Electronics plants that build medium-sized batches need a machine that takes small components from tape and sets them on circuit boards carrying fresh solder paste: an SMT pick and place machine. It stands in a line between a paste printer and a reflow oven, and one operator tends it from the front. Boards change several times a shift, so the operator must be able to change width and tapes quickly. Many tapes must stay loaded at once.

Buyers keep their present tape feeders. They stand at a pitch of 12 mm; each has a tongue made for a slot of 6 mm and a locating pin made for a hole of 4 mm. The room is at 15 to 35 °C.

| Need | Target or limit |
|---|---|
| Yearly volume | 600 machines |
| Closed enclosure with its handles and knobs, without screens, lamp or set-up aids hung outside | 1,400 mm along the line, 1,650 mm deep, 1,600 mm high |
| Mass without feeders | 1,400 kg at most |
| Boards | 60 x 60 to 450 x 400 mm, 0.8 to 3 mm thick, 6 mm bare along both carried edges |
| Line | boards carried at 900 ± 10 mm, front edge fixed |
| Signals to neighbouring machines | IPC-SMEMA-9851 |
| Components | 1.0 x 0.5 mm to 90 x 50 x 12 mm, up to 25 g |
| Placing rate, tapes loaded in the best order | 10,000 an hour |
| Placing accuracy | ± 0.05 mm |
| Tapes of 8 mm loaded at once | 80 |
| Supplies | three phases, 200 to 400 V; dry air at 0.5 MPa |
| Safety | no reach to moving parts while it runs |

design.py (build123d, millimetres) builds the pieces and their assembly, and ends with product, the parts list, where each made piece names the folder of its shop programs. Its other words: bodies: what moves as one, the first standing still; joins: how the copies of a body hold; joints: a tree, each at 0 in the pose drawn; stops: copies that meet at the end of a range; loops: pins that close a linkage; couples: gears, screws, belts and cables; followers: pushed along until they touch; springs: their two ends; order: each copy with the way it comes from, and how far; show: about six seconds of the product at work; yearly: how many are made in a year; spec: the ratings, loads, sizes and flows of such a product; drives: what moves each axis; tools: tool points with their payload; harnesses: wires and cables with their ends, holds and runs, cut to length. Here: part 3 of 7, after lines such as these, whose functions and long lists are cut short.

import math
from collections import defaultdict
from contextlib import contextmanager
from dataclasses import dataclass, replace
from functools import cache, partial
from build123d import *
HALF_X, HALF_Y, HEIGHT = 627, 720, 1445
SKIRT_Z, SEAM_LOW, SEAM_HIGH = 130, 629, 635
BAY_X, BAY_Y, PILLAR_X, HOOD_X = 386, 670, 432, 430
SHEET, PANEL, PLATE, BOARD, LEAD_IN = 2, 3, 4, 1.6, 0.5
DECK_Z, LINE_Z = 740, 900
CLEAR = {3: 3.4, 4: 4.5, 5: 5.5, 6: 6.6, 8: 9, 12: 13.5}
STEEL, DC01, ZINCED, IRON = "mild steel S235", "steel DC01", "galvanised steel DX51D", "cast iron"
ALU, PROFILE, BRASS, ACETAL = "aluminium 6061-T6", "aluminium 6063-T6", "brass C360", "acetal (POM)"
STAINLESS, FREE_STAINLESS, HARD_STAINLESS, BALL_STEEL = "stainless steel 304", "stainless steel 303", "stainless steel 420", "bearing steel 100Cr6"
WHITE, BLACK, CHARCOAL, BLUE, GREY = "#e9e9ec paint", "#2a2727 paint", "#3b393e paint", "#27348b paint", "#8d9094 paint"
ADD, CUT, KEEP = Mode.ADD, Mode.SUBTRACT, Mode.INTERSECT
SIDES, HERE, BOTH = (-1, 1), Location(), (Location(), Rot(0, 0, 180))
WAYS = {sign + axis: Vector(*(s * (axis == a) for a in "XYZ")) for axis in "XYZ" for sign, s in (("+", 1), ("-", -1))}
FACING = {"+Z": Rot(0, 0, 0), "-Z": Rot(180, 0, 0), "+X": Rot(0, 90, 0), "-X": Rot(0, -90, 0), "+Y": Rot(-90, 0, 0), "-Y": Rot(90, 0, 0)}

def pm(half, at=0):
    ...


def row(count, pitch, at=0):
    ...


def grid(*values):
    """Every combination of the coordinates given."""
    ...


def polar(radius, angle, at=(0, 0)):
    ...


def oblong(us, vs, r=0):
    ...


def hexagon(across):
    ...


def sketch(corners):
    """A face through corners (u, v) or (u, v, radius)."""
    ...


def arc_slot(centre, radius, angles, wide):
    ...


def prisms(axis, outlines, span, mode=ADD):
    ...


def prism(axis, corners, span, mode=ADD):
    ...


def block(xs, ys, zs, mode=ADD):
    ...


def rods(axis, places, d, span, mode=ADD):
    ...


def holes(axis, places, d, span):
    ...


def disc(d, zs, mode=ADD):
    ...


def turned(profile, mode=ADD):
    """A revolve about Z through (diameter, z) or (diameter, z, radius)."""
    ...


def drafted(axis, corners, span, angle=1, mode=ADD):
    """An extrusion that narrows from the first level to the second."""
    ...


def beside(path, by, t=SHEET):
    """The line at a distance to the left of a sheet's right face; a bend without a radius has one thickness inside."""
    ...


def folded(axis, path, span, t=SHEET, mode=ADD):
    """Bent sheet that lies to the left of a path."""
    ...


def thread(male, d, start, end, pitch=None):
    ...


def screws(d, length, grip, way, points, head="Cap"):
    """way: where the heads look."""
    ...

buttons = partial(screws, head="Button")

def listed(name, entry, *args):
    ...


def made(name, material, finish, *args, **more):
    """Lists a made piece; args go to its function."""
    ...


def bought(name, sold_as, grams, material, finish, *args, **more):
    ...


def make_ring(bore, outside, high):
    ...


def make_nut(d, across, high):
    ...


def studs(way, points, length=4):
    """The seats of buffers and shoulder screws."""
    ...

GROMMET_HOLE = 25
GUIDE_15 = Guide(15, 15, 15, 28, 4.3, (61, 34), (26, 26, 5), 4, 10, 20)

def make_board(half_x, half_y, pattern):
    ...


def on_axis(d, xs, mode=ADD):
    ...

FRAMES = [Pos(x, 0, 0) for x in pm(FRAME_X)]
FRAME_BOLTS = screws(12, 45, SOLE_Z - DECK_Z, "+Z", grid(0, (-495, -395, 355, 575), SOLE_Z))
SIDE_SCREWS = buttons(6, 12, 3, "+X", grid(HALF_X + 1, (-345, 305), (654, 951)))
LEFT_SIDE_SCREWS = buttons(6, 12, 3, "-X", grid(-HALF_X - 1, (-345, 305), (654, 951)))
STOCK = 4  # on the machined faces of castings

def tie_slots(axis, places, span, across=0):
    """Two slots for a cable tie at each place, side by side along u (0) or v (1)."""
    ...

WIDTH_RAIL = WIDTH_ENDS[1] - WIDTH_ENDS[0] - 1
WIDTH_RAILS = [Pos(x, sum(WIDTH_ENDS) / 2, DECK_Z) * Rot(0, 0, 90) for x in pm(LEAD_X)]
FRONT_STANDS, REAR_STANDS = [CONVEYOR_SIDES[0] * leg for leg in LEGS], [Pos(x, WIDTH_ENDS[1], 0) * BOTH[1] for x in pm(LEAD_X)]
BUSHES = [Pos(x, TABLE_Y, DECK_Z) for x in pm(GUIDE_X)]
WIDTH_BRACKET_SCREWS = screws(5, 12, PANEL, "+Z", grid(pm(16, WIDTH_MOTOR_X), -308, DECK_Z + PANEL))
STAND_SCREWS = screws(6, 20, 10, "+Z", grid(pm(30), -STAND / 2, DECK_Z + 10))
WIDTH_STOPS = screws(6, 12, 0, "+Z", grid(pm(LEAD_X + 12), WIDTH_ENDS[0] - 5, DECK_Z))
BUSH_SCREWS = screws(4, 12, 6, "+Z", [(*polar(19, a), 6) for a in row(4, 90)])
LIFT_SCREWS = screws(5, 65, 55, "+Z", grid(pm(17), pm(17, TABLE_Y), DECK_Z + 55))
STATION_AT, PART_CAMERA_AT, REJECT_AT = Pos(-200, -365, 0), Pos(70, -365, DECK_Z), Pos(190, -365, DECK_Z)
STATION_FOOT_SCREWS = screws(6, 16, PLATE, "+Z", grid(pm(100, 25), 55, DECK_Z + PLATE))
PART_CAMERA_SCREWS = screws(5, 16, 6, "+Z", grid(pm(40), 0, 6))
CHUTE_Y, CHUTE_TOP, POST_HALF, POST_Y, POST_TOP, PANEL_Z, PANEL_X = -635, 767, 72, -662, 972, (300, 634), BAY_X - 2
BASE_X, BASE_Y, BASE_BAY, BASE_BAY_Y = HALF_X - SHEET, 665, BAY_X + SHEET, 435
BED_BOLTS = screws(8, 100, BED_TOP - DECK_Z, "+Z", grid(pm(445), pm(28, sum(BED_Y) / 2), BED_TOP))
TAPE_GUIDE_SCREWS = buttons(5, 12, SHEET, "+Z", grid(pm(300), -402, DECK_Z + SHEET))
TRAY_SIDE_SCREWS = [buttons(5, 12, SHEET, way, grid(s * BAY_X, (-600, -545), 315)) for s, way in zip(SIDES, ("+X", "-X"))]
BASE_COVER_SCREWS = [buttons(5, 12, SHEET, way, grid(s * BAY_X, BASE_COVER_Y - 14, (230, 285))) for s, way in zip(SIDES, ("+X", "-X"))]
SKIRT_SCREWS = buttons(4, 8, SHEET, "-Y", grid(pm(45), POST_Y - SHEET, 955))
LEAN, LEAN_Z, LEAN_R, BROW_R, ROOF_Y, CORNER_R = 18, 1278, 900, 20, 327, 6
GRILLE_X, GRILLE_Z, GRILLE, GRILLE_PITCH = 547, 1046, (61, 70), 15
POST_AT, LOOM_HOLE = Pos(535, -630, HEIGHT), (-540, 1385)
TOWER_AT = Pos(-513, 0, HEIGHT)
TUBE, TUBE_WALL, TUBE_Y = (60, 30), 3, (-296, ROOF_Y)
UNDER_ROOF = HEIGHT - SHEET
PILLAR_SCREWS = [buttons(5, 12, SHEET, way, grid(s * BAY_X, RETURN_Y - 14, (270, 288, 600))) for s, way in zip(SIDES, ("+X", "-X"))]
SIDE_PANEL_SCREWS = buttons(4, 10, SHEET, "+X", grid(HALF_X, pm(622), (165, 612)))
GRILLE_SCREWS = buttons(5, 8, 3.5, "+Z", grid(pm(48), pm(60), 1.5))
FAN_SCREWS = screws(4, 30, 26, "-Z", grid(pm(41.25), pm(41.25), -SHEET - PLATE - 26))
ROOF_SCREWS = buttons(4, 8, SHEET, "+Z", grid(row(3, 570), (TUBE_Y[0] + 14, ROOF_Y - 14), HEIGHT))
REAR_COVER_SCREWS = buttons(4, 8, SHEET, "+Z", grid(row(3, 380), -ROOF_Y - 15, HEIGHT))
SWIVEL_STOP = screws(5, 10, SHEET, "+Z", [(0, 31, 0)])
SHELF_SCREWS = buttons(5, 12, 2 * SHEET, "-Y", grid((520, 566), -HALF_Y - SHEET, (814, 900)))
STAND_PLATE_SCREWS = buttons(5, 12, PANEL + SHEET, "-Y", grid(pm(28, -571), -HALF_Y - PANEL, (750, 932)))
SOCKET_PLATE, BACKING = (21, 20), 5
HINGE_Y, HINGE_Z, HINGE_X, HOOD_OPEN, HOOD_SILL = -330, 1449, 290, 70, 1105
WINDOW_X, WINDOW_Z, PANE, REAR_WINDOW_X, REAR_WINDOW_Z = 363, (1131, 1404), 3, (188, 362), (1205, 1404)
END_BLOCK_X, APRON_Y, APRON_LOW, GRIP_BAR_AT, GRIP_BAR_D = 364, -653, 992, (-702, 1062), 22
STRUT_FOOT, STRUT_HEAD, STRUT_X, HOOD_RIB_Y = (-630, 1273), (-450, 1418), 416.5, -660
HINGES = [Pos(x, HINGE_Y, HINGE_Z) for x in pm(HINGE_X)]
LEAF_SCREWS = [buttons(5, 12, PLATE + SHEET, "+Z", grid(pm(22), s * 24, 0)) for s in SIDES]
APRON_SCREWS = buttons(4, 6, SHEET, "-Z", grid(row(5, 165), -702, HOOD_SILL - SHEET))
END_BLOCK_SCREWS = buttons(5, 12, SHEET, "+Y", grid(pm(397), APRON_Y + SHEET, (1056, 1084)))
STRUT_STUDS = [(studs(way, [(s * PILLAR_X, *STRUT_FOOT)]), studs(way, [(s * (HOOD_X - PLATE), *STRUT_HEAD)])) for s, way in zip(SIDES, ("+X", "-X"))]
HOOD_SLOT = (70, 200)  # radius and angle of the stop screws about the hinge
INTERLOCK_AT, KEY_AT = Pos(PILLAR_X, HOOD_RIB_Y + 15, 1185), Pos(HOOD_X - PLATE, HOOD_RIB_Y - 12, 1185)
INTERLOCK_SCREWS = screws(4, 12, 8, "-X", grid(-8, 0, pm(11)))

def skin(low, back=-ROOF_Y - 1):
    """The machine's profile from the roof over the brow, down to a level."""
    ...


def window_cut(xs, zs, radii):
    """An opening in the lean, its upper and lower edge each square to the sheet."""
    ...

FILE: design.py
@made("Front cross tube", STEEL, WHITE, TUBE_Y[0])
@made("Rear cross tube", STEEL, WHITE, TUBE_Y[1])
def make_cross_tube(y):
    middle = UNDER_ROOF - TUBE[1] / 2
    with BuildPart() as p:
        prism("X", oblong(pm(TUBE[0] / 2, y), pm(TUBE[1] / 2, middle), TUBE_WALL + 1), pm(BASE_X))
        prism("X", oblong(pm(TUBE[0] / 2 - TUBE_WALL, y), pm(TUBE[1] / 2 - TUBE_WALL, middle), 1), pm(BASE_X), CUT)
        for pattern in (ROOF_SCREWS, REAR_COVER_SCREWS.at(BOTH[1]), LEAF_SCREWS[1].at(*HINGES)):
            pattern.tap(TUBE_WALL)
    return p.part


@made("Roof", DC01, WHITE)
def make_roof():
    with BuildPart() as p:
        prism("Z", oblong(pm(BASE_X - 0.5), pm(ROOF_Y), 2), (UNDER_ROOF, HEIGHT))
        holes("Z", [tuple(TOWER_AT.position)[:2]], 22.5, (UNDER_ROOF, HEIGHT))
        ROOF_SCREWS.clear()
        LEAF_SCREWS[1].at(*HINGES).clear()
    return p.part


@made("Post pad", STEEL, WHITE, threads=[thread(False, 12, -SHEET, -SHEET - 8)])
def make_post_pad():
    with BuildPart() as p:
        prism("Z", oblong(pm(35), (-18, 45), 4), (-SHEET - 8, -SHEET))
        disc(12, pm(12), CUT)
        SWIVEL_STOP.tap(8)
    return p.part


@made("Rear cover", DC01, CHARCOAL)
def make_rear_cover():
    with BuildPart() as p:
        folded("X", [*skin(1043), (POST_Y - SHEET, 991), (POST_Y - SHEET, 943)], pm(HOOD_X))
        for s in SIDES:
            window_cut(sorted(s * x for x in REAR_WINDOW_X), REAR_WINDOW_Z, (14, 14))
            prism("X", [(-685, 985), (-659, 1013), (-640, 1013), (-640, 930), (-685, 930)], (s * (PANEL_X - 3), s * HOOD_X), CUT)
        REAR_COVER_SCREWS.clear()
        SKIRT_SCREWS.clear()
    return p.part


@made("Hood window", "PC ESD", "#2c2f33 clear", WINDOW_X + 14)
@made("Rear window", "PC ESD", "clear", 100)
def make_pane(half):
    knee = beside(skin(HOOD_SILL), SHEET)[2]
    top = polar(knee[2] * math.tan(math.radians(LEAN / 2)) + 8, 90 - LEAN, knee)
    with BuildPart() as p:
        folded("X", [top, knee, (SHEET - HALF_Y, WINDOW_Z[0] - 16)], pm(half), PANE)
    return p.part


@made("Vent grille", DC01, WHITE)
def make_vent_grille():
    with BuildPart() as p:
        prism("Z", oblong(pm(GRILLE[0]), pm(GRILLE[1]), 3), (0, 1.5))
        prisms("Z", [oblong(pm(5, x), pm(5, y), 3) for x, y in grid(row(6, GRILLE_PITCH), row(6, GRILLE_PITCH))], (0, 1.5), CUT)
        GRILLE_SCREWS.clear()
    return p.part


@made("Fan plate", STEEL, BLACK)
def make_fan_plate():
    with BuildPart() as p:
        prism("Z", oblong(pm(57), pm(69), 4), (-SHEET - PLATE, -SHEET))
        disc(96, pm(10), CUT)
        GRILLE_SCREWS.tap(PLATE)
        FAN_SCREWS.tap(PLATE)
    return p.part


@bought("Fan", "fan 92 x 26, 24 V 3 W, with filter mat and finger guard", 110, "PBT-GF30", "black plastic")
def make_fan():
    span = (-SHEET - PLATE - 26, -SHEET - PLATE)
    with BuildPart() as p:
        prism("Z", oblong(pm(46), pm(46), 4), span)
        for k in range(9):
            prism("Z", [polar(20, 40 * k), polar(43, 40 * k + 14), polar(43, 40 * k + 22), polar(20, 40 * k + 12)], span, CUT)
        FAN_SCREWS.clear()
    return p.part


# ================================================================ Hood

@made("Hood skin", DC01, CHARCOAL)
def make_hood_skin():
    with BuildPart() as p:
        folded("X", [*skin(HOOD_SILL, HINGE_Y - 3), (-690, HOOD_SILL)], pm(HOOD_X))
        window_cut(pm(WINDOW_X), WINDOW_Z, (4, 20))
        LEAF_SCREWS[0].at(*HINGES).clear()
        APRON_SCREWS.tap(SHEET)
    return p.part


@made("Hood rib", STEEL, CHARCOAL)
def make_hood_rib():
    low, tail = HOOD_SILL + 5, [(-400, 1400, 10), (-366, 1366, 30), (-318, 1366, 8), (-318, 1390), (HINGE_Y - 6, 1408)]
    with BuildPart() as p:
        prism("X", beside(skin(low, HINGE_Y - 6), SHEET) + [(HOOD_RIB_Y, low), (HOOD_RIB_Y, 1310, 40), (-625, 1400, 30), *tail], pm(PLATE / 2))
        prism("X", arc_slot((HINGE_Y, HINGE_Z), HOOD_SLOT[0], (HOOD_SLOT[1] - 2, HOOD_SLOT[1] + HOOD_OPEN - 0.25), 6.6), pm(PLATE), CUT)
        for pattern in (STRUT_STUDS[1][1], INTERLOCK_SCREWS.at(KEY_AT)):
            pattern.at(Pos(PLATE / 2 - HOOD_X, 0, 0)).tap(PLATE)
    return p.part


@made("Hood beam", STEEL, CHARCOAL)
def make_hood_beam():
    y, z = HINGE_Y - 24, UNDER_ROOF - 15
    with BuildPart() as p:
        prism("X", oblong(pm(15, y), pm(15, z), TUBE_WALL + 1), pm(HOOD_X - PLATE))
        prism("X", oblong(pm(15 - TUBE_WALL, y), pm(15 - TUBE_WALL, z), 1), pm(HOOD_X), CUT)
        LEAF_SCREWS[0].at(*HINGES).tap(TUBE_WALL)
    return p.part


@made("Hood apron", "aluminium 5052-H32", BLUE)
def make_hood_apron():
    with BuildPart() as p:
        folded("X", [(-714, HOOD_SILL - SHEET), (APRON_Y, HOOD_SILL - SHEET), (APRON_Y, 1036), (-BAY_Y - 4, APRON_LOW)], pm(END_BLOCK_X - 0.5))
        block(pm(HOOD_X - 10), (APRON_Y, APRON_Y + SHEET), (1044, 1096))
        APRON_SCREWS.clear()
        END_BLOCK_SCREWS.clear()
    return p.part


END_BLOCK = [(-HALF_Y, HOOD_SILL - 0.5), (-HALF_Y, 1043), (-668, 995), (APRON_Y, 995), (APRON_Y, HOOD_SILL - 0.5)]


@made("Left grip block", PROFILE, BLUE, -1)
@made("Right grip block", PROFILE, BLUE, 1)
def make_grip_block(side):
    with BuildPart() as p:
        prism("X", END_BLOCK, (side * END_BLOCK_X, side * HOOD_X))
        holes("X", [GRIP_BAR_AT], GRIP_BAR_D + 0.2, pm(END_BLOCK_X + 15))
        END_BLOCK_SCREWS.tap()
    return p.part


made("Grip bar", PROFILE, BLUE, GRIP_BAR_D - 6, GRIP_BAR_D, 2 * (END_BLOCK_X + 14.5))(make_ring)
HOOD_HINGE = "butt hinge 70 x 68"


@bought("Moving leaf", HOOD_HINGE, 90, STAINLESS, "stainless steel", -1)
@bought("Fixed leaf", HOOD_HINGE, 100, STAINLESS, "stainless steel", 1)
def make_leaf(side):
    with BuildPart() as p:
        block(pm(35), (side * 4.2, side * 34), (-PLATE, 0))
        for span in [pm(17)] if side < 0 else [(-35, -17.2), (17.2, 35)]:
            on_axis(7.6, span)
            block(span, (0, side * 5), (-2.5, 0))
        on_axis(4 + 0.1 * (side < 0), pm(35), ADD if side > 0 else CUT)
        LEAF_SCREWS[side > 0].clear()
    return p.part


GAS_SPRING = "gas spring with eyes 6/15, stroke 150, length 365, 250 N"
STRUT_SHUT = math.dist(STRUT_FOOT, STRUT_HEAD)
STRUT_ANGLE = math.degrees(math.atan2(STRUT_FOOT[1] - STRUT_HEAD[1], STRUT_FOOT[0] - STRUT_HEAD[0])) - 90


@bought("Gas spring tube", GAS_SPRING, 90, STEEL, "black paint")
def make_gas_spring_tube():
    with BuildPart() as p:
        on_axis(12, pm(3))
        disc(5.6, (4, 16))
        disc(15, (16, 196))
        disc(6, (22, 196), CUT)
        on_axis(6.1, pm(3), CUT)
    return p.part


@bought("Gas spring rod", GAS_SPRING, 47, "steel C45", "chrome")
def make_gas_spring_rod():
    with BuildPart() as p:
        rods("X", [(0, STRUT_SHUT)], 12, pm(3))
        disc(5.9, (STRUT_SHUT - 185, STRUT_SHUT - 4))
        holes("X", [(0, STRUT_SHUT)], 6.1, pm(3))
    return p.part


@bought("Interlock", "coded magnetic safety switch, two contacts, with lead", 25, "PBT-GF30", "red plastic")
@bought("Interlock key", "coded magnet for a safety switch", 20, "PBT-GF30", "light grey plastic")
def make_interlock():
    with BuildPart() as p:
        prism("X", oblong(pm(12), pm(18), 2), (-13, 0))
        INTERLOCK_SCREWS.clear(5)
    return p.part


# ================================================================ Monitor; x and y count from the middle of its face

MONITOR_W, MONITOR_H, MONITOR_D, MONITOR_WALL, MONITOR_TILT, SWIVEL = 288, 258, 40, 2.5, 10, 45
SCREEN, SCREEN_Y, KEY_X, KEY_Y, STOP_AT, BUZZER_X = (121, 88), 23, row(6, 26, -46), -101, Pos(98, -97, 0), 102
MONITOR_AT = Pos(587, -812, 1316) * Rot(90 - MONITOR_TILT, 0, 0)
MONITOR_BACK = -MONITOR_D - SHEET
BACK_HOLES, BACK_TIES = [(75, 80), (-5, -100)], [(75, 10), (-10, -62)]  # for the loom and the scanner's cord
POST_D, POST_HIGH, FRICTION, WASHER_BORE = 45, {"front": 74, "rear": 96}, 2, 20.4
BACK_SCREWS = buttons(3, 10, SHEET, "-Z", grid(pm(135), pm(120), MONITOR_BACK))
VESA_SCREWS = buttons(4, 12, PLATE + SHEET, "-Z", grid(pm(37.5, -25), pm(37.5, SCREEN_Y + 20), MONITOR_BACK - PLATE))  # VESA 75
KEY_STRIP_SCREWS = buttons(3, 8, SHEET, "-Z", grid((KEY_X[0], KEY_X[3]), KEY_Y, MONITOR_BACK))


def bezel_room():
    with BuildPart(mode=Mode.PRIVATE) as p:
        drafted("Z", oblong(pm(MONITOR_W / 2 - MONITOR_WALL), pm(MONITOR_H / 2 - MONITOR_WALL), 2.5), (-MONITOR_D, -MONITOR_WALL))
        fillet(p.edges().group_by(Axis.Z)[-1], 1.2)
        for seat in BACK_SCREWS.seats:
            add(Solid.make_cone(3.2, 3.7, MONITOR_D, Plane((seat.position.X, seat.position.Y, -MONITOR_D))), mode=CUT)
        span = (-MONITOR_WALL, 0)
        prisms("Z", [oblong(pm(SCREEN[0]), pm(SCREEN[1], SCREEN_Y), 1), *(oblong(pm(9.3, x), pm(9.3, KEY_Y), 1) for x in KEY_X)], span)
        rods("Z", [tuple(STOP_AT.position)[:2]], 22.4, span)
    return p.part


def moulded_monitor_bezel():
    with BuildPart(mode=Mode.PRIVATE) as p:
        drafted("Z", oblong(pm(MONITOR_W / 2), pm(MONITOR_H / 2), 5), (-MONITOR_D, 0))
        fillet(p.edges().group_by(Axis.Z)[-1], 2)
        add(bezel_room(), mode=CUT)
    return p.part


BUZZER_AT = Pos(BUZZER_X, -MONITOR_H / 2, -MONITOR_D) * Rot(89, 0, 0) * Pos(0, MONITOR_D / 2, 0)


@made("Monitor bezel", "ABS", "#45444a plastic")
def make_monitor_bezel():
    with BuildPart() as p:
        add(moulded_monitor_bezel())
        BACK_SCREWS.tap()
        holes("Y", [(BUZZER_X, -MONITOR_D / 2)], 16.5, pm(4, -MONITOR_H / 2))
    return p.part


@made("Monitor back", DC01, CHARCOAL)
def make_monitor_back():
    with BuildPart() as p:
        prism("Z", oblong(pm(MONITOR_W / 2), pm(MONITOR_H / 2), 5), (MONITOR_BACK, -MONITOR_D))
        holes("Z", BACK_HOLES, GROMMET_HOLE, (MONITOR_BACK, -MONITOR_D))
        tie_slots("Z", BACK_TIES, (MONITOR_BACK, -MONITOR_D))
        for pattern in (BACK_SCREWS, VESA_SCREWS, KEY_STRIP_SCREWS):
            pattern.clear()
    return p.part


@bought("Display", "open-frame touch display 12.1 inch, USB-C 20 V 12 W, with USB hub", 1300, "glass", "#0c0c0e plastic", threads=VESA_SCREWS.threads())
def make_display():
    with BuildPart() as p:
        block(pm(SCREEN[0] + 7), pm(SCREEN[1] + 5, SCREEN_Y), (-14, -MONITOR_WALL))
        block(pm(50, -25), pm(48, SCREEN_Y + 20), (-MONITOR_D, -14))
        VESA_SCREWS.sockets()
    return p.part


KEY_UNIT = "strip of six lit push keys 18 x 18, 24 V 2 W"


@bought("Key strip", KEY_UNIT, 70, "PBT-GF30", "black plastic", threads=KEY_STRIP_SCREWS.threads())
def make_key_strip():
    with BuildPart() as p:
        block((KEY_X[0] - 12, KEY_X[-1] + 12), pm(12, KEY_Y), (-12, -MONITOR_WALL - 1))
        block((KEY_X[0] - 6, KEY_X[3] + 6), pm(8, KEY_Y), (-MONITOR_D, -12))
        KEY_STRIP_SCREWS.sockets()
    return p.part


def make_key():
    with BuildPart() as p:
        prism("Z", oblong(pm(10.5), pm(10.5), 1.5), (-MONITOR_WALL - 1, -MONITOR_WALL - 0.1))
        prism("Z", oblong(pm(9), pm(9), 1.5), (-MONITOR_WALL - 0.1, 4))
    return p.part


for colour, finish in (("White", "white plastic"), ("Yellow", "#f2b718 plastic"), ("Red", "#d42a22 plastic"), ("Green", "#63c46c plastic")):
    bought(colour + " key", KEY_UNIT, 2, "PC", finish)(make_key)
STOP_UNIT = "emergency stop button 22 mm, head 32, twist release, 2 NC"


@bought("Stop body", STOP_UNIT, 35, "PA6", "#f2c018 plastic", threads=[thread(True, 22, 0, -12, 1.5)])
def make_stop_body():
    with BuildPart() as p:
        prism("Z", oblong(pm(23), pm(26, 3), 2), (0, 1.5))
        turned([(0, -26), (19, -26), (19, -12), (22, -12), (22, 0), (26, 0), (26, 6), (12.1, 6), (12.1, -8), (0, -8)])
    return p.part


@bought("Stop head", STOP_UNIT, 10, "PA6", "#d8261e plastic")
def make_stop_head():
    with BuildPart() as p:
        turned([(0, -4), (12, -4), (12, 10.5), (32, 10.5), (32, 20, 5), (0, 22)])
    return p.part


@bought("Buzzer", "panel buzzer M16, 24 V 0.3 W", 8, "ABS", "black plastic", threads=[thread(True, 16, 0, -8, 1.5)])
def make_buzzer():
    with BuildPart() as p:
        turned([(0, -8), (16, -8), (16, 0), (24, 0), (24, 11, 2), (4, 11), (4, 8), (0, 8)])
    return p.part


ARM_Z = HEIGHT + 1


@made("Monitor arm", STEEL, WHITE)
def make_monitor_arm():
    foot, (x, y, _) = (MONITOR_AT * Pos(0, -10, MONITOR_BACK - PLATE)).position, POST_AT.position
    knee = foot.Y + (ARM_Z - foot.Z) * math.tan(math.radians(MONITOR_TILT))
    with BuildPart() as p:
        folded("X", [(foot.Y, foot.Z), (knee, ARM_Z), (y + 44, ARM_Z)], (x - 30, x + 76), PLATE)
        holes("Z", [(x, y)], 20.3, pm(PLATE, ARM_Z))
        prism("Z", arc_slot((x, y), SWIVEL_STOP.seats[0].position.Y, (90.5 - SWIVEL, 89.5), 9.05), pm(PLATE, ARM_Z), CUT)
        VESA_SCREWS.at(MONITOR_AT).clear()
    return p.part


POST_SEAT = 1 + PLATE + FRICTION - 0.3


@made("Front monitor post", ALU, WHITE, POST_HIGH["front"], threads=[thread(True, 12, -3, -12)])
@made("Rear monitor post", ALU, WHITE, POST_HIGH["rear"], threads=[thread(True, 12, -3, -12)])
def make_monitor_post(high):
    with BuildPart() as p:
        turned([(0, -12), (10, -12), (12, -11), (12, -3), (9.6, -3), (9.6, 0), (20, 0), (20, POST_SEAT), (POST_D, POST_SEAT), (POST_D, high), (30, high), (30, high + 5), (0, high + 5)])
    return p.part


@made("Post cap", "acrylic", "clear")
def make_post_cap():
    with BuildPart() as p:
        turned([(0, 5.2), (30.1, 5.2), (30.1, 0), (POST_D, 0), (POST_D, 14, 8), (0, 14)])
    return p.part


made("Swivel washer", ACETAL, "white plastic", WASHER_BORE, POST_D, 1)(make_ring)
made("Friction washer", "rubber", "light grey rubber", WASHER_BORE, POST_D, FRICTION)(make_ring)

# ================================================================ Signal tower, main switch, socket

TOWER_UNIT, TOWER_D, TOWER_POLE, TOWER_BASE, LENS = "signal tower 56, three LED tiers, 24 V 4 W, on a pole with M22 foot", 56, 165, 246, 39


@bought("Tower base", TOWER_UNIT, 260, "ABS", "white plastic", threads=[thread(True, 22, 0, -10, 1.5)])
def make_tower_base():
    with BuildPart() as p:
        turned([(0, -10), (22, -10), (22, 0), (40, 0), (40, 5), (25, 5), (25, TOWER_POLE), (TOWER_D, TOWER_POLE, 5), (TOWER_D, TOWER_BASE), (0, TOWER_BASE)])
    return p.part


@bought("Green tier", TOWER_UNIT, 40, "PC", "#2fae72 plastic")
@bought("Amber tier", TOWER_UNIT, 40, "PC", "#e8891c plastic")
@bought("Red tier", TOWER_UNIT, 40, "PC", "#c4231e plastic")
def make_tier():
    with BuildPart() as p:
        turned([(0, 0), (TOWER_D - 2, 0), (TOWER_D, 1), (TOWER_D, LENS - 1), (TOWER_D - 2, LENS), (0, LENS)])
    return p.part


@bought("Tower cap", TOWER_UNIT, 40, "ABS", "white plastic")
def make_tower_cap():
    with BuildPart() as p:
        turned([(0, 0), (TOWER_D, 0), (TOWER_D, 55, 4), (0, 55)])
    return p.part


SWITCH_UNIT = "main switch, 3 poles 500 V 20 A, lockable round knob 60, centre fixing 22"


@bought("Main switch", SWITCH_UNIT, 130, "PA6-GF30 V0", "black plastic", threads=[thread(True, 22, -SHEET, 6, 1.5)])
def make_main_switch():
    with BuildPart() as p:
        prism("Z", oblong(pm(24), pm(26), 3), (-44, -SHEET))
        disc(22, (-SHEET, 6))
        disc(8.1, (-20, 6), CUT)
    return p.part


@bought("Switch knob", SWITCH_UNIT, 35, "PA6", "black plastic")
def make_switch_knob():
    with BuildPart() as p:
        turned([(0, -19.9), (8, -19.9), (8, 6.2), (36, 6.2), (36, 0.5), (60, 0.5), (58, 16, 4), (0, 16)])
        prism("Y", [(-26, 15), (26, 15), (24, 30, 5), (-24, 30, 5)], pm(6))
    return p.part


@made("Socket plate", STAINLESS, "stainless steel")
def make_socket_plate():
    with BuildPart() as p:
        prism("Z", oblong(pm(SOCKET_PLATE[0]), pm(SOCKET_PLATE[1]), 2), (0, SHEET))
        disc(16.5, (0, SHEET), CUT)
    return p.part


@bought("Feeder socket", "panel socket M16, 4 poles, 24 V 2 A", 18, BRASS, "black plastic", threads=[thread(True, 16, SHEET, -10, 1.5)])
def make_feeder_socket():
    with BuildPart() as p:
        turned([(0, -14), (13, -14), (13, -10), (16, -10), (16, SHEET), (19, SHEET), (19, 5), (16, 5), (16, 10), (12, 10), (12, 3), (0, 3)])
    return p.part


# ================================================================ Keyboard shelf and scanner

SHELF_X, SHELF_Y, SHELF_Z, BRACKET_X, BRACKET_LOW = (378, 618), -884, (956, 974), (497, 587), 800
CRADLE_Z, CORD_HOLE = 846, (556, -748)
SCANNER_AT = Pos(540, -802, CRADLE_Z)
KNOB_AT = Pos(BRACKET_X[0], -744, 824) * FACING["-X"]
HANDLE_AT = Rot(-6, 8, 0)


@made("Shelf", DC01, WHITE)
def make_shelf():
    (low, top), back, nose = SHELF_Z, -HALF_Y - SHEET, SHELF_Y + 16
    with BuildPart() as p:
        folded("Y", [(SHELF_X[1], low), (SHELF_X[1], top), (SHELF_X[0], top), (SHELF_X[0], low)], (nose + 3, back))
        folded("X", [(nose + 10, top), (nose, top), (SHELF_Y, low + 1)], (SHELF_X[0] + 4.5, SHELF_X[1] - 4.5))
        for x, s in zip(SHELF_X, SIDES):
            prism("X", [(nose + 3, low), (nose + 3, top - 5), (nose - 3, top - 5), (SHELF_Y + 1, low)], (x, x - s * SHEET))
        holes("Z", [CORD_HOLE], GROMMET_HOLE, SHELF_Z)
    return p.part


@made("Shelf bracket", DC01, WHITE)
def make_shelf_bracket():
    (left, right), top, front = BRACKET_X, SHELF_Z[1] - SHEET, -822
    with BuildPart() as p:
        folded("Z", [(right, front), (right, -HALF_Y), (left, -HALF_Y), (left, front)], (BRACKET_LOW, top))
        prism("X", [(-742, BRACKET_LOW), (front, 926), (front, BRACKET_LOW)], BRACKET_X, CUT)
        holes("X", [tuple(KNOB_AT.position)[1:]], CLEAR[5], pm(SHEET, left))
        SHELF_SCREWS.clear()
    return p.part


@made("Scanner cradle", STAINLESS, "stainless steel")
def make_scanner_cradle():
    left, (x, y, _), front = BRACKET_X[0] + SHEET, SCANNER_AT.position, -832
    with BuildPart() as p:
        folded("Y", [(x + 36, CRADLE_Z), (left, CRADLE_Z), (left, 812)], (front, -HALF_Y - 2 * SHEET))
        prism("X", [(-758, 812), (-772, 830), (front, 830), (front, 812)], pm(SHEET, left), CUT)
        prism("Z", oblong(pm(19, x), (front - 30, y + 19), 18), pm(SHEET, CRADLE_Z), CUT)
        holes("Z", [CORD_HOLE], 22, pm(SHEET, CRADLE_Z))
        holes("X", [tuple(KNOB_AT.position)[1:]], 5, pm(SHEET, left))
    return p.part


@bought("Star knob", "star knob 34, stud M5 x 8", 14, "PA6", "black plastic", threads=[thread(True, 5, 0, -8)])
def make_star_knob():
    with BuildPart() as p:
        turned([(0, -8), (5, -8), (5, 0), (14, 0), (14, 10), (34, 12), (34, 23, 3), (0, 23)])
        holes("Z", [polar(20, a) for a in row(6, 60)], 12, (9, 23))
    return p.part


SCANNER_UNIT = "hand-held barcode scanner, USB, 5 V 1 W"


def scanner_section(z, half, ys):
    return Plane.XY.offset(z) * sketch(oblong(pm(half), ys, 0.7 * half))


@bought("Scanner", SCANNER_UNIT, 110, "ABS", "#dfe0e8 plastic")
def make_scanner():
    with BuildPart() as p:
        loft([scanner_section(*rows) for rows in ((0, 29, (-38, 30)), (12, 32, (-41, 34)), (26, 31, (-36, 34)), (36, 24, (-22, 28)), (40, 14, (-8, 18)))])
        handle = [HANDLE_AT * Pos(0, 0, z) * sketch(oblong(pm(half), pm(half + 2), half - 1)) for z, half in ((8, 15), (-20, 13.5), (-60, 15), (-94, 13))]
        loft(handle)
        add(HANDLE_AT * Solid.make_box(12, 8, 26, Plane((-6, -20, -38))))  # trigger
    return p.part


@bought("Scanner bumper", SCANNER_UNIT, 15, "TPE", "black rubber")
def make_scanner_bumper():
    with BuildPart() as p:
        prism("Z", oblong(pm(34), (-44, 36), 23), (0, 11))
        add(make_scanner(), mode=CUT)
    return p.part


@bought("Scanner boot", SCANNER_UNIT, 15, "TPE", "black rubber")
def make_scanner_boot():
    with BuildPart() as p:
        turned([(0, -94), (29, -94), (31, -116, 8), (22, -134, 4), (9, -136), (7, -160), (0, -160)])
    return p.part


# ================================================================ Feeder set-up stand

STAND_X, STAND_BACK, STAND_FRONT, STAND_Z, STAND_PLATE_Z = (-620, -512), -HALF_Y - PANEL, -860, (851, 920), (733, 942)
REEL_X, STAND_MIDDLE, STAND_LANES = (-617, -525), -567, row(5, 18)
STAND_RAMP = [(-835, STAND_Z[1]), (-815, STAND_PLATE_Z[1] - 2)]
REEL_BARS, REEL_BAR_D = [(-897, 459), (-746, 532), (-779, 818)], 12
STAND_BLOCK_SCREWS = screws(4, 25, 18, "+Z", grid(STAND_MIDDLE, (-820, -780), STAND_Z[1] + 18))
REEL_SCREWS = [buttons(5, 12, PANEL, way, [(x + s * PANEL, y, z) for y, z in REEL_BARS]) for x, s, way in zip(REEL_X, SIDES, ("-X", "+X"))]


@made("Stand plate", DC01, WHITE)
def make_stand_plate():
    with BuildPart() as p:
        prism("Y", oblong((STAND_X[0] - 2, STAND_X[1] + 2), STAND_PLATE_Z, 4), (STAND_BACK, -HALF_Y))
        STAND_PLATE_SCREWS.clear()
    return p.part


@made("Feeder stand", DC01, WHITE)
def make_feeder_stand():
    (left, right), top = STAND_X, STAND_RAMP[1][1]
    with BuildPart() as p:
        folded("Z", [(left + SHEET, STAND_FRONT), (right, STAND_FRONT), (right, STAND_BACK)], (STAND_Z[0], top))
        prism("X", [(STAND_FRONT, STAND_Z[1]), *STAND_RAMP, (STAND_FRONT, top)], STAND_X, CUT)
        prisms("Y", [oblong(pm(6, -602), pm(16, 896), 5), oblong(pm(7, -529), pm(5, 878), 1)], pm(SHEET, STAND_FRONT), CUT)
    return p.part


@made("Stand cheek", DC01, WHITE)
def make_stand_cheek():
    with BuildPart() as p:
        prism("X", [*grid(STAND_FRONT, STAND_Z), *STAND_RAMP, (STAND_BACK, STAND_RAMP[1][1]), (STAND_BACK, STAND_Z[0])], (STAND_X[0], STAND_X[0] + SHEET))
    return p.part


@made("Stand lid", STEEL, WHITE)
def make_stand_lid():
    with BuildPart() as p:
        prism("Z", oblong((STAND_X[0] + SHEET, STAND_X[1] - SHEET), (STAND_FRONT + SHEET, STAND_BACK), 2.5), (STAND_Z[1] - PLATE, STAND_Z[1]))
        STAND_BLOCK_SCREWS.tap(PLATE)
    return p.part


STAND_STEP, STAND_LANE_END = (943, 951), -764
STAND_BLOCK = [(-832, STAND_Z[1]), (-742, STAND_Z[1]), (-742, 973), (-758, 973), (-758, STAND_STEP[1]), (-832, STAND_STEP[1])]


@made("Stand slot block", ALU, "#4a4644 paint")
def make_stand_slot_block():
    lanes = [STAND_MIDDLE + x for x in STAND_LANES]
    with BuildPart() as p:
        prism("X", STAND_BLOCK, pm(49, STAND_MIDDLE))
        prisms("Y", [oblong(pm(5, x), STAND_STEP) for x in lanes], (-832, STAND_LANE_END), CUT)
        holes("Z", grid(lanes, STAND_LANE_END), 10, STAND_STEP)
        holes("Y", grid(lanes, 962), 9, (-758, -742))
        STAND_BLOCK_SCREWS.clear(6)
    return p.part


@made("Reel frame", DC01, WHITE)
def make_reel_frame():
    outline = [(STAND_BACK, 838), (STAND_BACK, 490, 20), (-783, 426, 20), (-885, 426, 16), (-918, 456, 14), (-792, 838, 8)]
    with BuildPart() as p:
        prism("X", outline, (0, PANEL))
        prism("X", [(-757, 712, 8), (-757, 512, 12), (-787, 480, 12), (-856, 480, 16), (-778, 712, 8)], (0, PANEL), CUT)
        holes("X", REEL_BARS, CLEAR[5], (0, PANEL))
    return p.part


@made("Reel bar", FREE_STAINLESS, "stainless steel")
def make_reel_bar():
    long = REEL_X[1] - REEL_X[0]
    with BuildPart() as p:
        disc(REEL_BAR_D, (0, long))
        for way, z in (("-Z", -PANEL), ("+Z", long + PANEL)):
            buttons(5, 12, PANEL, way, [(0, 0, z)]).tap()
    return p.part


made("Reel roller", ACETAL, "black plastic", REEL_BAR_D + 0.2, 22, REEL_X[1] - REEL_X[0] - 0.6)(make_ring)
made("Tape guide collar", ACETAL, "black plastic", REEL_BAR_D - 0.1, 26, 16)(make_ring)

# ================================================================ Electrics and air; on a panel, x runs along it, y is the height and z stands out

FLOOR_Z, PANEL_HALF, PANEL_TOP, PANEL_SHELF, DIN_Y, DIN_RAIL = 144, 345, 560, 100, 495, 660
SHELF_LANES, SHELF_TIES, TRUNK_Y, TRUNK_TIES = (410, 380, 350), (120, -20, -240), 400, (-110, 30, 150)
BRIDGE_SPAN, BRIDGE_LANES, BRIDGE_TIES, BRIDGE_TOP = (160, 345), (203, 233, 263, 298), (-290, 0, 290), PANEL_TOP + PANEL + SHEET
Y_MOTOR_TIE, BOARDS_TIE = (-120, 250), (10, 470)
POWER_AT = Location(Plane((430, 0, 0), x_dir=(0, 1, 0), z_dir=(1, 0, 0)))
CONTROL_AT = BOTH[1] * POWER_AT
PANEL_FOOT_SCREWS = screws(6, 12, PANEL, "+Y", grid(row(3, 320), FLOOR_Z + PANEL, 24))
DIN_SCREWS = buttons(4, 6, 1, "+Z", grid((-320, 20, 320), DIN_Y, 1))
SERVO_DRIVES = [Pos(x, 290, 0) for x in (190, 280)]
DRIVE_SCREWS = screws(5, 8, 4, "+Z", grid(0, pm(83), 4))
COMPUTER_AT, AIR_UNIT_AT, VALVES_AT = Pos(-220, 290, 0), Pos(60, 280, 0), Pos(220, 280, 0)
UNIT_SCREWS = screws(4, 8, 4, "+Z", grid(0, pm(68), 4))
CONTROL_BOARD, CONVEYOR_BOARD = Pos(-130, 465, 6), Pos(150, 465, 6)
CARD_SCREWS = screws(3, 12, 6 + BOARD, "+Z", grid(pm(96), pm(76), BOARD))
TRANSFORMER_SCREWS = screws(8, 16, 4, "+Z", grid(pm(70), pm(100), FLOOR_Z + 4))
FLOOR_WINDOWS = [oblong(pm(90, x), pm(240), 20) for x in pm(280)]
SCREEN_SCREWS = buttons(5, 10, SHEET, "-Z", grid((172, 388), pm(215), SKIRT_Z - SHEET))
BRIDGE_SCREWS = buttons(5, 8, SHEET, "+Z", grid(pm(410), (178, 327), BRIDGE_TOP))
INLET_AT = Pos(330, -195, SKIRT_Z - SHEET) * FACING["-Z"]
EARTH_STUD, EARTH_SEAT = studs("+Z", [(540, -300, FLOOR_Z)], 9), 3
# On the rail to EN 60715, from front to back: name, what it is, grams, width, height, depth, places.
DIN_UNITS = [("Terminals", "terminal group with earth terminals and end clamps, 500 V 24 A", 250, 100, 50, 45, [-260]),
             ("Breaker", "circuit breaker 3-pole D6 400 V", 330, 54, 84, 70, [-178]),
             ("Mains filter", "three-phase mains filter 480 V 10 A", 500, 50, 100, 80, [-120]),
             ("Contactor", "contactor 4-pole 400 V 12 A, coil 24 V 3 W, mirror contact", 370, 45, 80, 90, [-65, -15]),
             ("Safety relay", "safety relay for three two-channel inputs, 24 V 2 W, delayed contacts", 300, 45, 100, 110, [55]),
             ("Logic supply", "power supply 200 V to 24 V 240 W", 900, 60, 124, 115, [115]),
             ("Head supply", "power supply 200 V to 36 V 360 W", 1200, 80, 124, 125, [195])]

@made("Power panel", ZINCED, "zinc steel", POWER_AT, -200, [*grid(TRUNK_TIES, TRUNK_Y), Y_MOTOR_TIE], (DIN_SCREWS, DRIVE_SCREWS.at(*SERVO_DRIVES)))
@made("Control panel", ZINCED, "zinc steel", CONTROL_AT, -75, [BOARDS_TIE], (UNIT_SCREWS.at(COMPUTER_AT, AIR_UNIT_AT, VALVES_AT), CARD_SCREWS.at(CONTROL_BOARD, CONVEYOR_BOARD)))
def make_panel(place, window, ties, patterns):
    side = round(place.position.X / POWER_AT.position.X)
    with BuildPart() as p:
        folded("X", [(FLOOR_Z, 38), (FLOOR_Z, -PANEL), (PANEL_TOP, -PANEL), (PANEL_TOP, -PANEL_SHELF)], pm(PANEL_HALF), PANEL)
        prism("Z", oblong(pm(40, window), (250, 330), 12), pm(PANEL), CUT)
        tie_slots("Z", ties, pm(PANEL), side > 0)
        tie_slots("Y", [(side * y, x - POWER_AT.position.X) for x, y in grid(SHELF_LANES, SHELF_TIES)], pm(PANEL, PANEL_TOP), 1)
        PANEL_FOOT_SCREWS.clear()
        for pattern in (*patterns, BRIDGE_SCREWS.at(place.inverse())):
            pattern.tap(PANEL)
    return p.part


@made("Cable bridge", ZINCED, "zinc steel")
def make_cable_bridge():
    """It carries the looms from panel to panel, and braces the two."""
    (front, back), span = BRIDGE_SPAN, (BRIDGE_TOP - SHEET, BRIDGE_TOP)
    with BuildPart() as p:
        folded("X", [(back, BRIDGE_TOP - 20), (back, BRIDGE_TOP), (front, BRIDGE_TOP), (front, BRIDGE_TOP - 20)], pm(320))
        prism("Z", oblong(pm(421), (front + 8, back - 8), 4), span)
        tie_slots("Z", grid(BRIDGE_TIES, BRIDGE_LANES), span, 1)
        BRIDGE_SCREWS.clear()
    return p.part


@bought("DIN rail", f"top-hat rail EN 60715, 35 x 7.5 x {DIN_RAIL}", 220, ZINCED, "zinc steel")
def make_din_rail():
    half = [(13.5, 0), (13.5, 6.5), (17.5, 6.5), (17.5, 7.5), (12.5, 7.5), (12.5, 1)]
    with BuildPart() as p:
        prism("X", [(DIN_Y + y, z) for y, z in half + [(-y, z) for y, z in half[::-1]]], pm(DIN_RAIL / 2))
        DIN_SCREWS.clear()
    return p.part


def make_din_unit(wide, high, deep):
    half = [(high / 2, 3.5), (high / 2, 0.7 * deep), (22.5, 0.7 * deep), (22.5, deep)]
    with BuildPart() as p:
        prism("X", half + [(-y, z) for y, z in half[::-1]], pm(wide / 2))
        prism("X", [(15, 0), (15, 6.5), (17.5, 6.5), (17.5, 7.5), (-17.5, 7.5), (-17.5, 6.5), (-15, 6.5), (-15, 0)], pm(wide), CUT)
    return p.part


for name, sold_as, grams, wide, high, deep, _ in DIN_UNITS:
    bought(name, sold_as + ", with rail clip", grams, "PA6-GF30 V0", "light grey plastic", wide, high, deep)(make_din_unit)


def make_flanged_unit(wide, high, deep, pattern):
    with BuildPart() as p:
        prism("Z", oblong(pm(wide / 2), pm(high / 2 + 16), 3), (0, 4))
        prism("Z", oblong(pm(wide / 2), pm(high / 2), 3), (4, deep))
        pattern.clear()
    return p.part


bought("Servo drive", "servo drive 200 V 750 W, EtherCAT, with dynamic brake and safe torque off", 1100, "PC-ABS V0", "dark grey plastic", 60, 150, 130, DRIVE_SCREWS)(make_flanged_unit)
bought("Computer", "fanless industrial computer 24 V 40 W", 1600, ALU, "black anodised", 190, 120, 70, UNIT_SCREWS)(make_flanged_unit)
bought("Air unit", "air service unit G1/4: shut-off, filter, regulator 0.45 MPa, pressure switch and dump valve 24 V 2 W", 750, ALU, "light grey plastic", 130, 120, 60, UNIT_SCREWS)(make_flanged_unit)
bought("Valve block", "block of two 5/2 solenoid valves, 24 V 1 W each", 260, ALU, "aluminium", 60, 120, 45, UNIT_SCREWS)(make_flanged_unit)


@made("Control board", "FR4", "green plastic")
def make_control_board():
    return make_board(101, 81, CARD_SCREWS)


@made("Conveyor board", "FR4", "green plastic")
def make_conveyor_board():
    return make_board(101, 81, CARD_SCREWS)


@bought("Transformer", "three-phase transformer 4 kVA, taps 200 to 416 V, to 200 V", 38000, "electrical steel M400-50A", "dark grey paint")
def make_transformer():
    with BuildPart() as p:
        block(pm(85), pm(150), (FLOOR_Z, FLOOR_Z + 4))
        block(pm(35), pm(150), (FLOOR_Z + 4, FLOOR_Z + 260))
        prisms("Z", [oblong(pm(58), pm(47, y), 18) for y in row(3, 100)], (FLOOR_Z + 60, FLOOR_Z + 205))
        TRANSFORMER_SCREWS.clear()
    return p.part


@bought("Mains gland", "cable gland M25 x 1.5, for a cable of 11", 25, "PA6", "grey plastic", 11, threads=[thread(True, 25, 0, -10, 1.5)])
@bought("Air inlet", "bulkhead fitting M25 x 1.5, G1/4 to hose 8", 70, BRASS, "nickel", 6, threads=[thread(True, 25, 0, -10, 1.5)])
def make_inlet(bore):
    with BuildPart() as p:
        disc(25, (-10, 24))
        prism("Z", hexagon(30), (0, 6))
        disc(bore, (-10, 24), CUT)
    return p.part


@bought("Earth stud", "earth stud M5 with collar, toothed lock washer and nut", 6, BRASS, "nickel", threads=[thread(True, 5, 0, -EARTH_STUD.length)])
def make_earth_stud():
    with BuildPart() as p:
        disc(5, (-EARTH_STUD.length, 11))
        for span in ((0, EARTH_SEAT), (EARTH_SEAT + 1.2, 9)):
            prism("Z", hexagon(8), span)
    return p.part


@made("Floor screen", ZINCED, "zinc steel")
def make_floor_screen():
    span = (SKIRT_Z - SHEET, SKIRT_Z)
    with BuildPart() as p:
        prism("Z", oblong((160, 400), pm(255), 4), span)
        prisms("Z", [oblong(pm(36, x), pm(3, y), 3) for x, y in grid(pm(42, 280), row(24, 16, 35))], span, CUT)
        holes("Z", [tuple(INLET_AT.position)[:2]], 25.5, span)
        SCREEN_SCREWS.clear()
    return p.part


# ================================================================ Base and feet

FOOT_AT, FOOT_D, FOOT_THREAD, FOOT_BOSS_Z = (535, 535), 162, 30, 176
PARTING_Z, BASE_WALL, DECK, SIDE_WINDOW = 435, 17, 22, (375, (195, 640))
DECK_WINDOWS = [oblong(sorted((s * 420, s * 510)), sorted((t * 345, t * 470)), 20) for s, t in grid(SIDES, SIDES)] + [oblong((-10, 70), (-330, -260), 20)]  # for cables and cooling air


def base_plan(half_x, half_y, bay_x, bay_y, r):
    half = [(half_x, half_y, r), (bay_x, half_y, r), (bay_x, bay_y, r), (-bay_x, bay_y, r), (-bay_x, half_y, r), (-half_x, half_y, r)]
    return half + [(-x, -y, r) for x, y, r in half]


def base_body():
    for z in (SKIRT_Z - STOCK, DECK_Z + STOCK):
        drafted("Z", base_plan(BASE_X + 9, BASE_Y, BASE_BAY - 9, BASE_BAY_Y, 12), (PARTING_Z, z))


def cast_base():
    with BuildPart(mode=Mode.PRIVATE) as room:
        for z in (FLOOR_Z, DECK_Z - DECK):
            drafted("Z", base_plan(BASE_X - BASE_WALL + 3, BASE_Y - BASE_WALL, BASE_BAY + BASE_WALL - 3, BASE_BAY_Y - BASE_WALL, 20), (PARTING_Z, z))
        fillet(room.edges().group_by(Axis.Z)[0] + room.edges().group_by(Axis.Z)[-1], 6)
        for x in pm(240):
            prism("Y", [(x - 9, DECK_Z), (x - 6, DECK_Z - 90, 5), (x + 6, DECK_Z - 90, 5), (x + 9, DECK_Z)], pm(BASE_Y), CUT)  # ribs under the deck
        add([Solid.make_cone(36, 32, FOOT_BOSS_Z - FLOOR_Z, Plane((x, y, FLOOR_Z))) for x, y in grid(pm(FOOT_AT[0]), pm(FOOT_AT[1]))], mode=CUT)
        prism("X", oblong(pm(SIDE_WINDOW[0]), SIDE_WINDOW[1], 25), (590, 650))
        prism("X", oblong(pm(SIDE_WINDOW[0]), SIDE_WINDOW[1], 25), (-650, -590))
        prisms("Z", DECK_WINDOWS, pm(DECK + 5, DECK_Z))
        prisms("Z", FLOOR_WINDOWS, pm(20, SKIRT_Z))
    with BuildPart(mode=Mode.PRIVATE) as p:
        base_body()
        add(room.part, mode=CUT)
    return p.part


def bay_cut(side):
    return oblong(pm(BASE_BAY), sorted((side * (BASE_BAY_Y + 1), side * HALF_Y)))


@made("Base", IRON, BLACK, threads=[thread(False, FOOT_THREAD, (x, y, SKIRT_Z), (x, y, FOOT_BOSS_Z)) for x, y in grid(pm(FOOT_AT[0]), pm(FOOT_AT[1]))])
def make_base():
    on_deck = [FRAME_BOLTS.at(*FRAMES), BED_BOLTS.at(*BOTH), TAPE_GUIDE_SCREWS.at(*BOTH), STAND_SCREWS.at(*FRONT_STANDS, *REAR_STANDS), WIDTH_STOPS, WIDTH_BRACKET_SCREWS, LIFT_SCREWS,
               GUIDE_15.rail_screws(WIDTH_RAIL).at(*WIDTH_RAILS), BUSH_SCREWS.at(*BUSHES), STATION_FOOT_SCREWS.at(STATION_AT), PART_CAMERA_SCREWS.at(PART_CAMERA_AT),
               studs("+Z", [(0, 0, 0)]).at(*PLACES["Stud mount"])]
    in_walls = [SIDE_SCREWS, LEFT_SIDE_SCREWS, *(pattern.at(*BOTH) for pattern in (SIDE_PANEL_SCREWS, *PILLAR_SCREWS, *TRAY_SIDE_SCREWS, *BASE_COVER_SCREWS))]
    in_floor = [PANEL_FOOT_SCREWS.at(POWER_AT, CONTROL_AT), TRANSFORMER_SCREWS, SCREEN_SCREWS.at(*BOTH), EARTH_STUD]
    with BuildPart() as p:
        add(cast_base())
        block(pm(BASE_X), pm(HALF_Y), (SKIRT_Z, DECK_Z), KEEP)
        prisms("Z", [bay_cut(s) for s in SIDES], (SKIRT_Z, DECK_Z), CUT)
        holes("Z", grid(pm(FOOT_AT[0]), pm(FOOT_AT[1])), FOOT_THREAD, (SKIRT_Z, FOOT_BOSS_Z))
        for pattern in on_deck:
            pattern.tap(DECK)
        for pattern in in_floor:
            pattern.tap(FLOOR_Z - SKIRT_Z)
        for pattern in in_walls:
            pattern.tap()
    return p.part


@bought("Levelling foot", "levelling foot 162, cast pad, stud M30 x 115", 5200, IRON, "#1f1d1d paint", threads=[thread(True, FOOT_THREAD, 88, 200)])
def make_levelling_foot():
    with BuildPart() as p:
        turned([(0, 0), (FOOT_D, 0, 3), (FOOT_D - 4, 38, 8), (96, 58, 20), (56, 62), (56, 88, 4), (FOOT_THREAD, 88), (FOOT_THREAD, 200), (0, 200)])
    return p.part


FOOT_NUT = 25.6
listed("Foot nut", {"bought": "ISO4032 M30", "finish": "blackened steel"}, FOOT_THREAD, 46, FOOT_NUT)(make_nut)


# ================================================================ Assembly

PLACES, BODIES, STEPS = defaultdict(list), defaultdict(list), {}
JOINS, JOINTS, STOPS, LOOPS, COUPLES, FOLLOWERS, SPRINGS, DRIVES, ORDER = ([] for _ in range(9))
BENCHES, ORIGINS, MOVES = [ORDER], [(HERE, "frame")], {"x", "y", "z", "out", "slant"}


def numbers(vector):
    return [round(v, 3) + 0.0 for v in vector]


def point(*at):
    return numbers((ORIGINS[-1][0] * Pos(*at)).position)


def toward(way, place=HERE):
    place = ORIGINS[-1][0] * place
    return numbers((place * Pos(WAYS.get(way, way))).position - place.position)
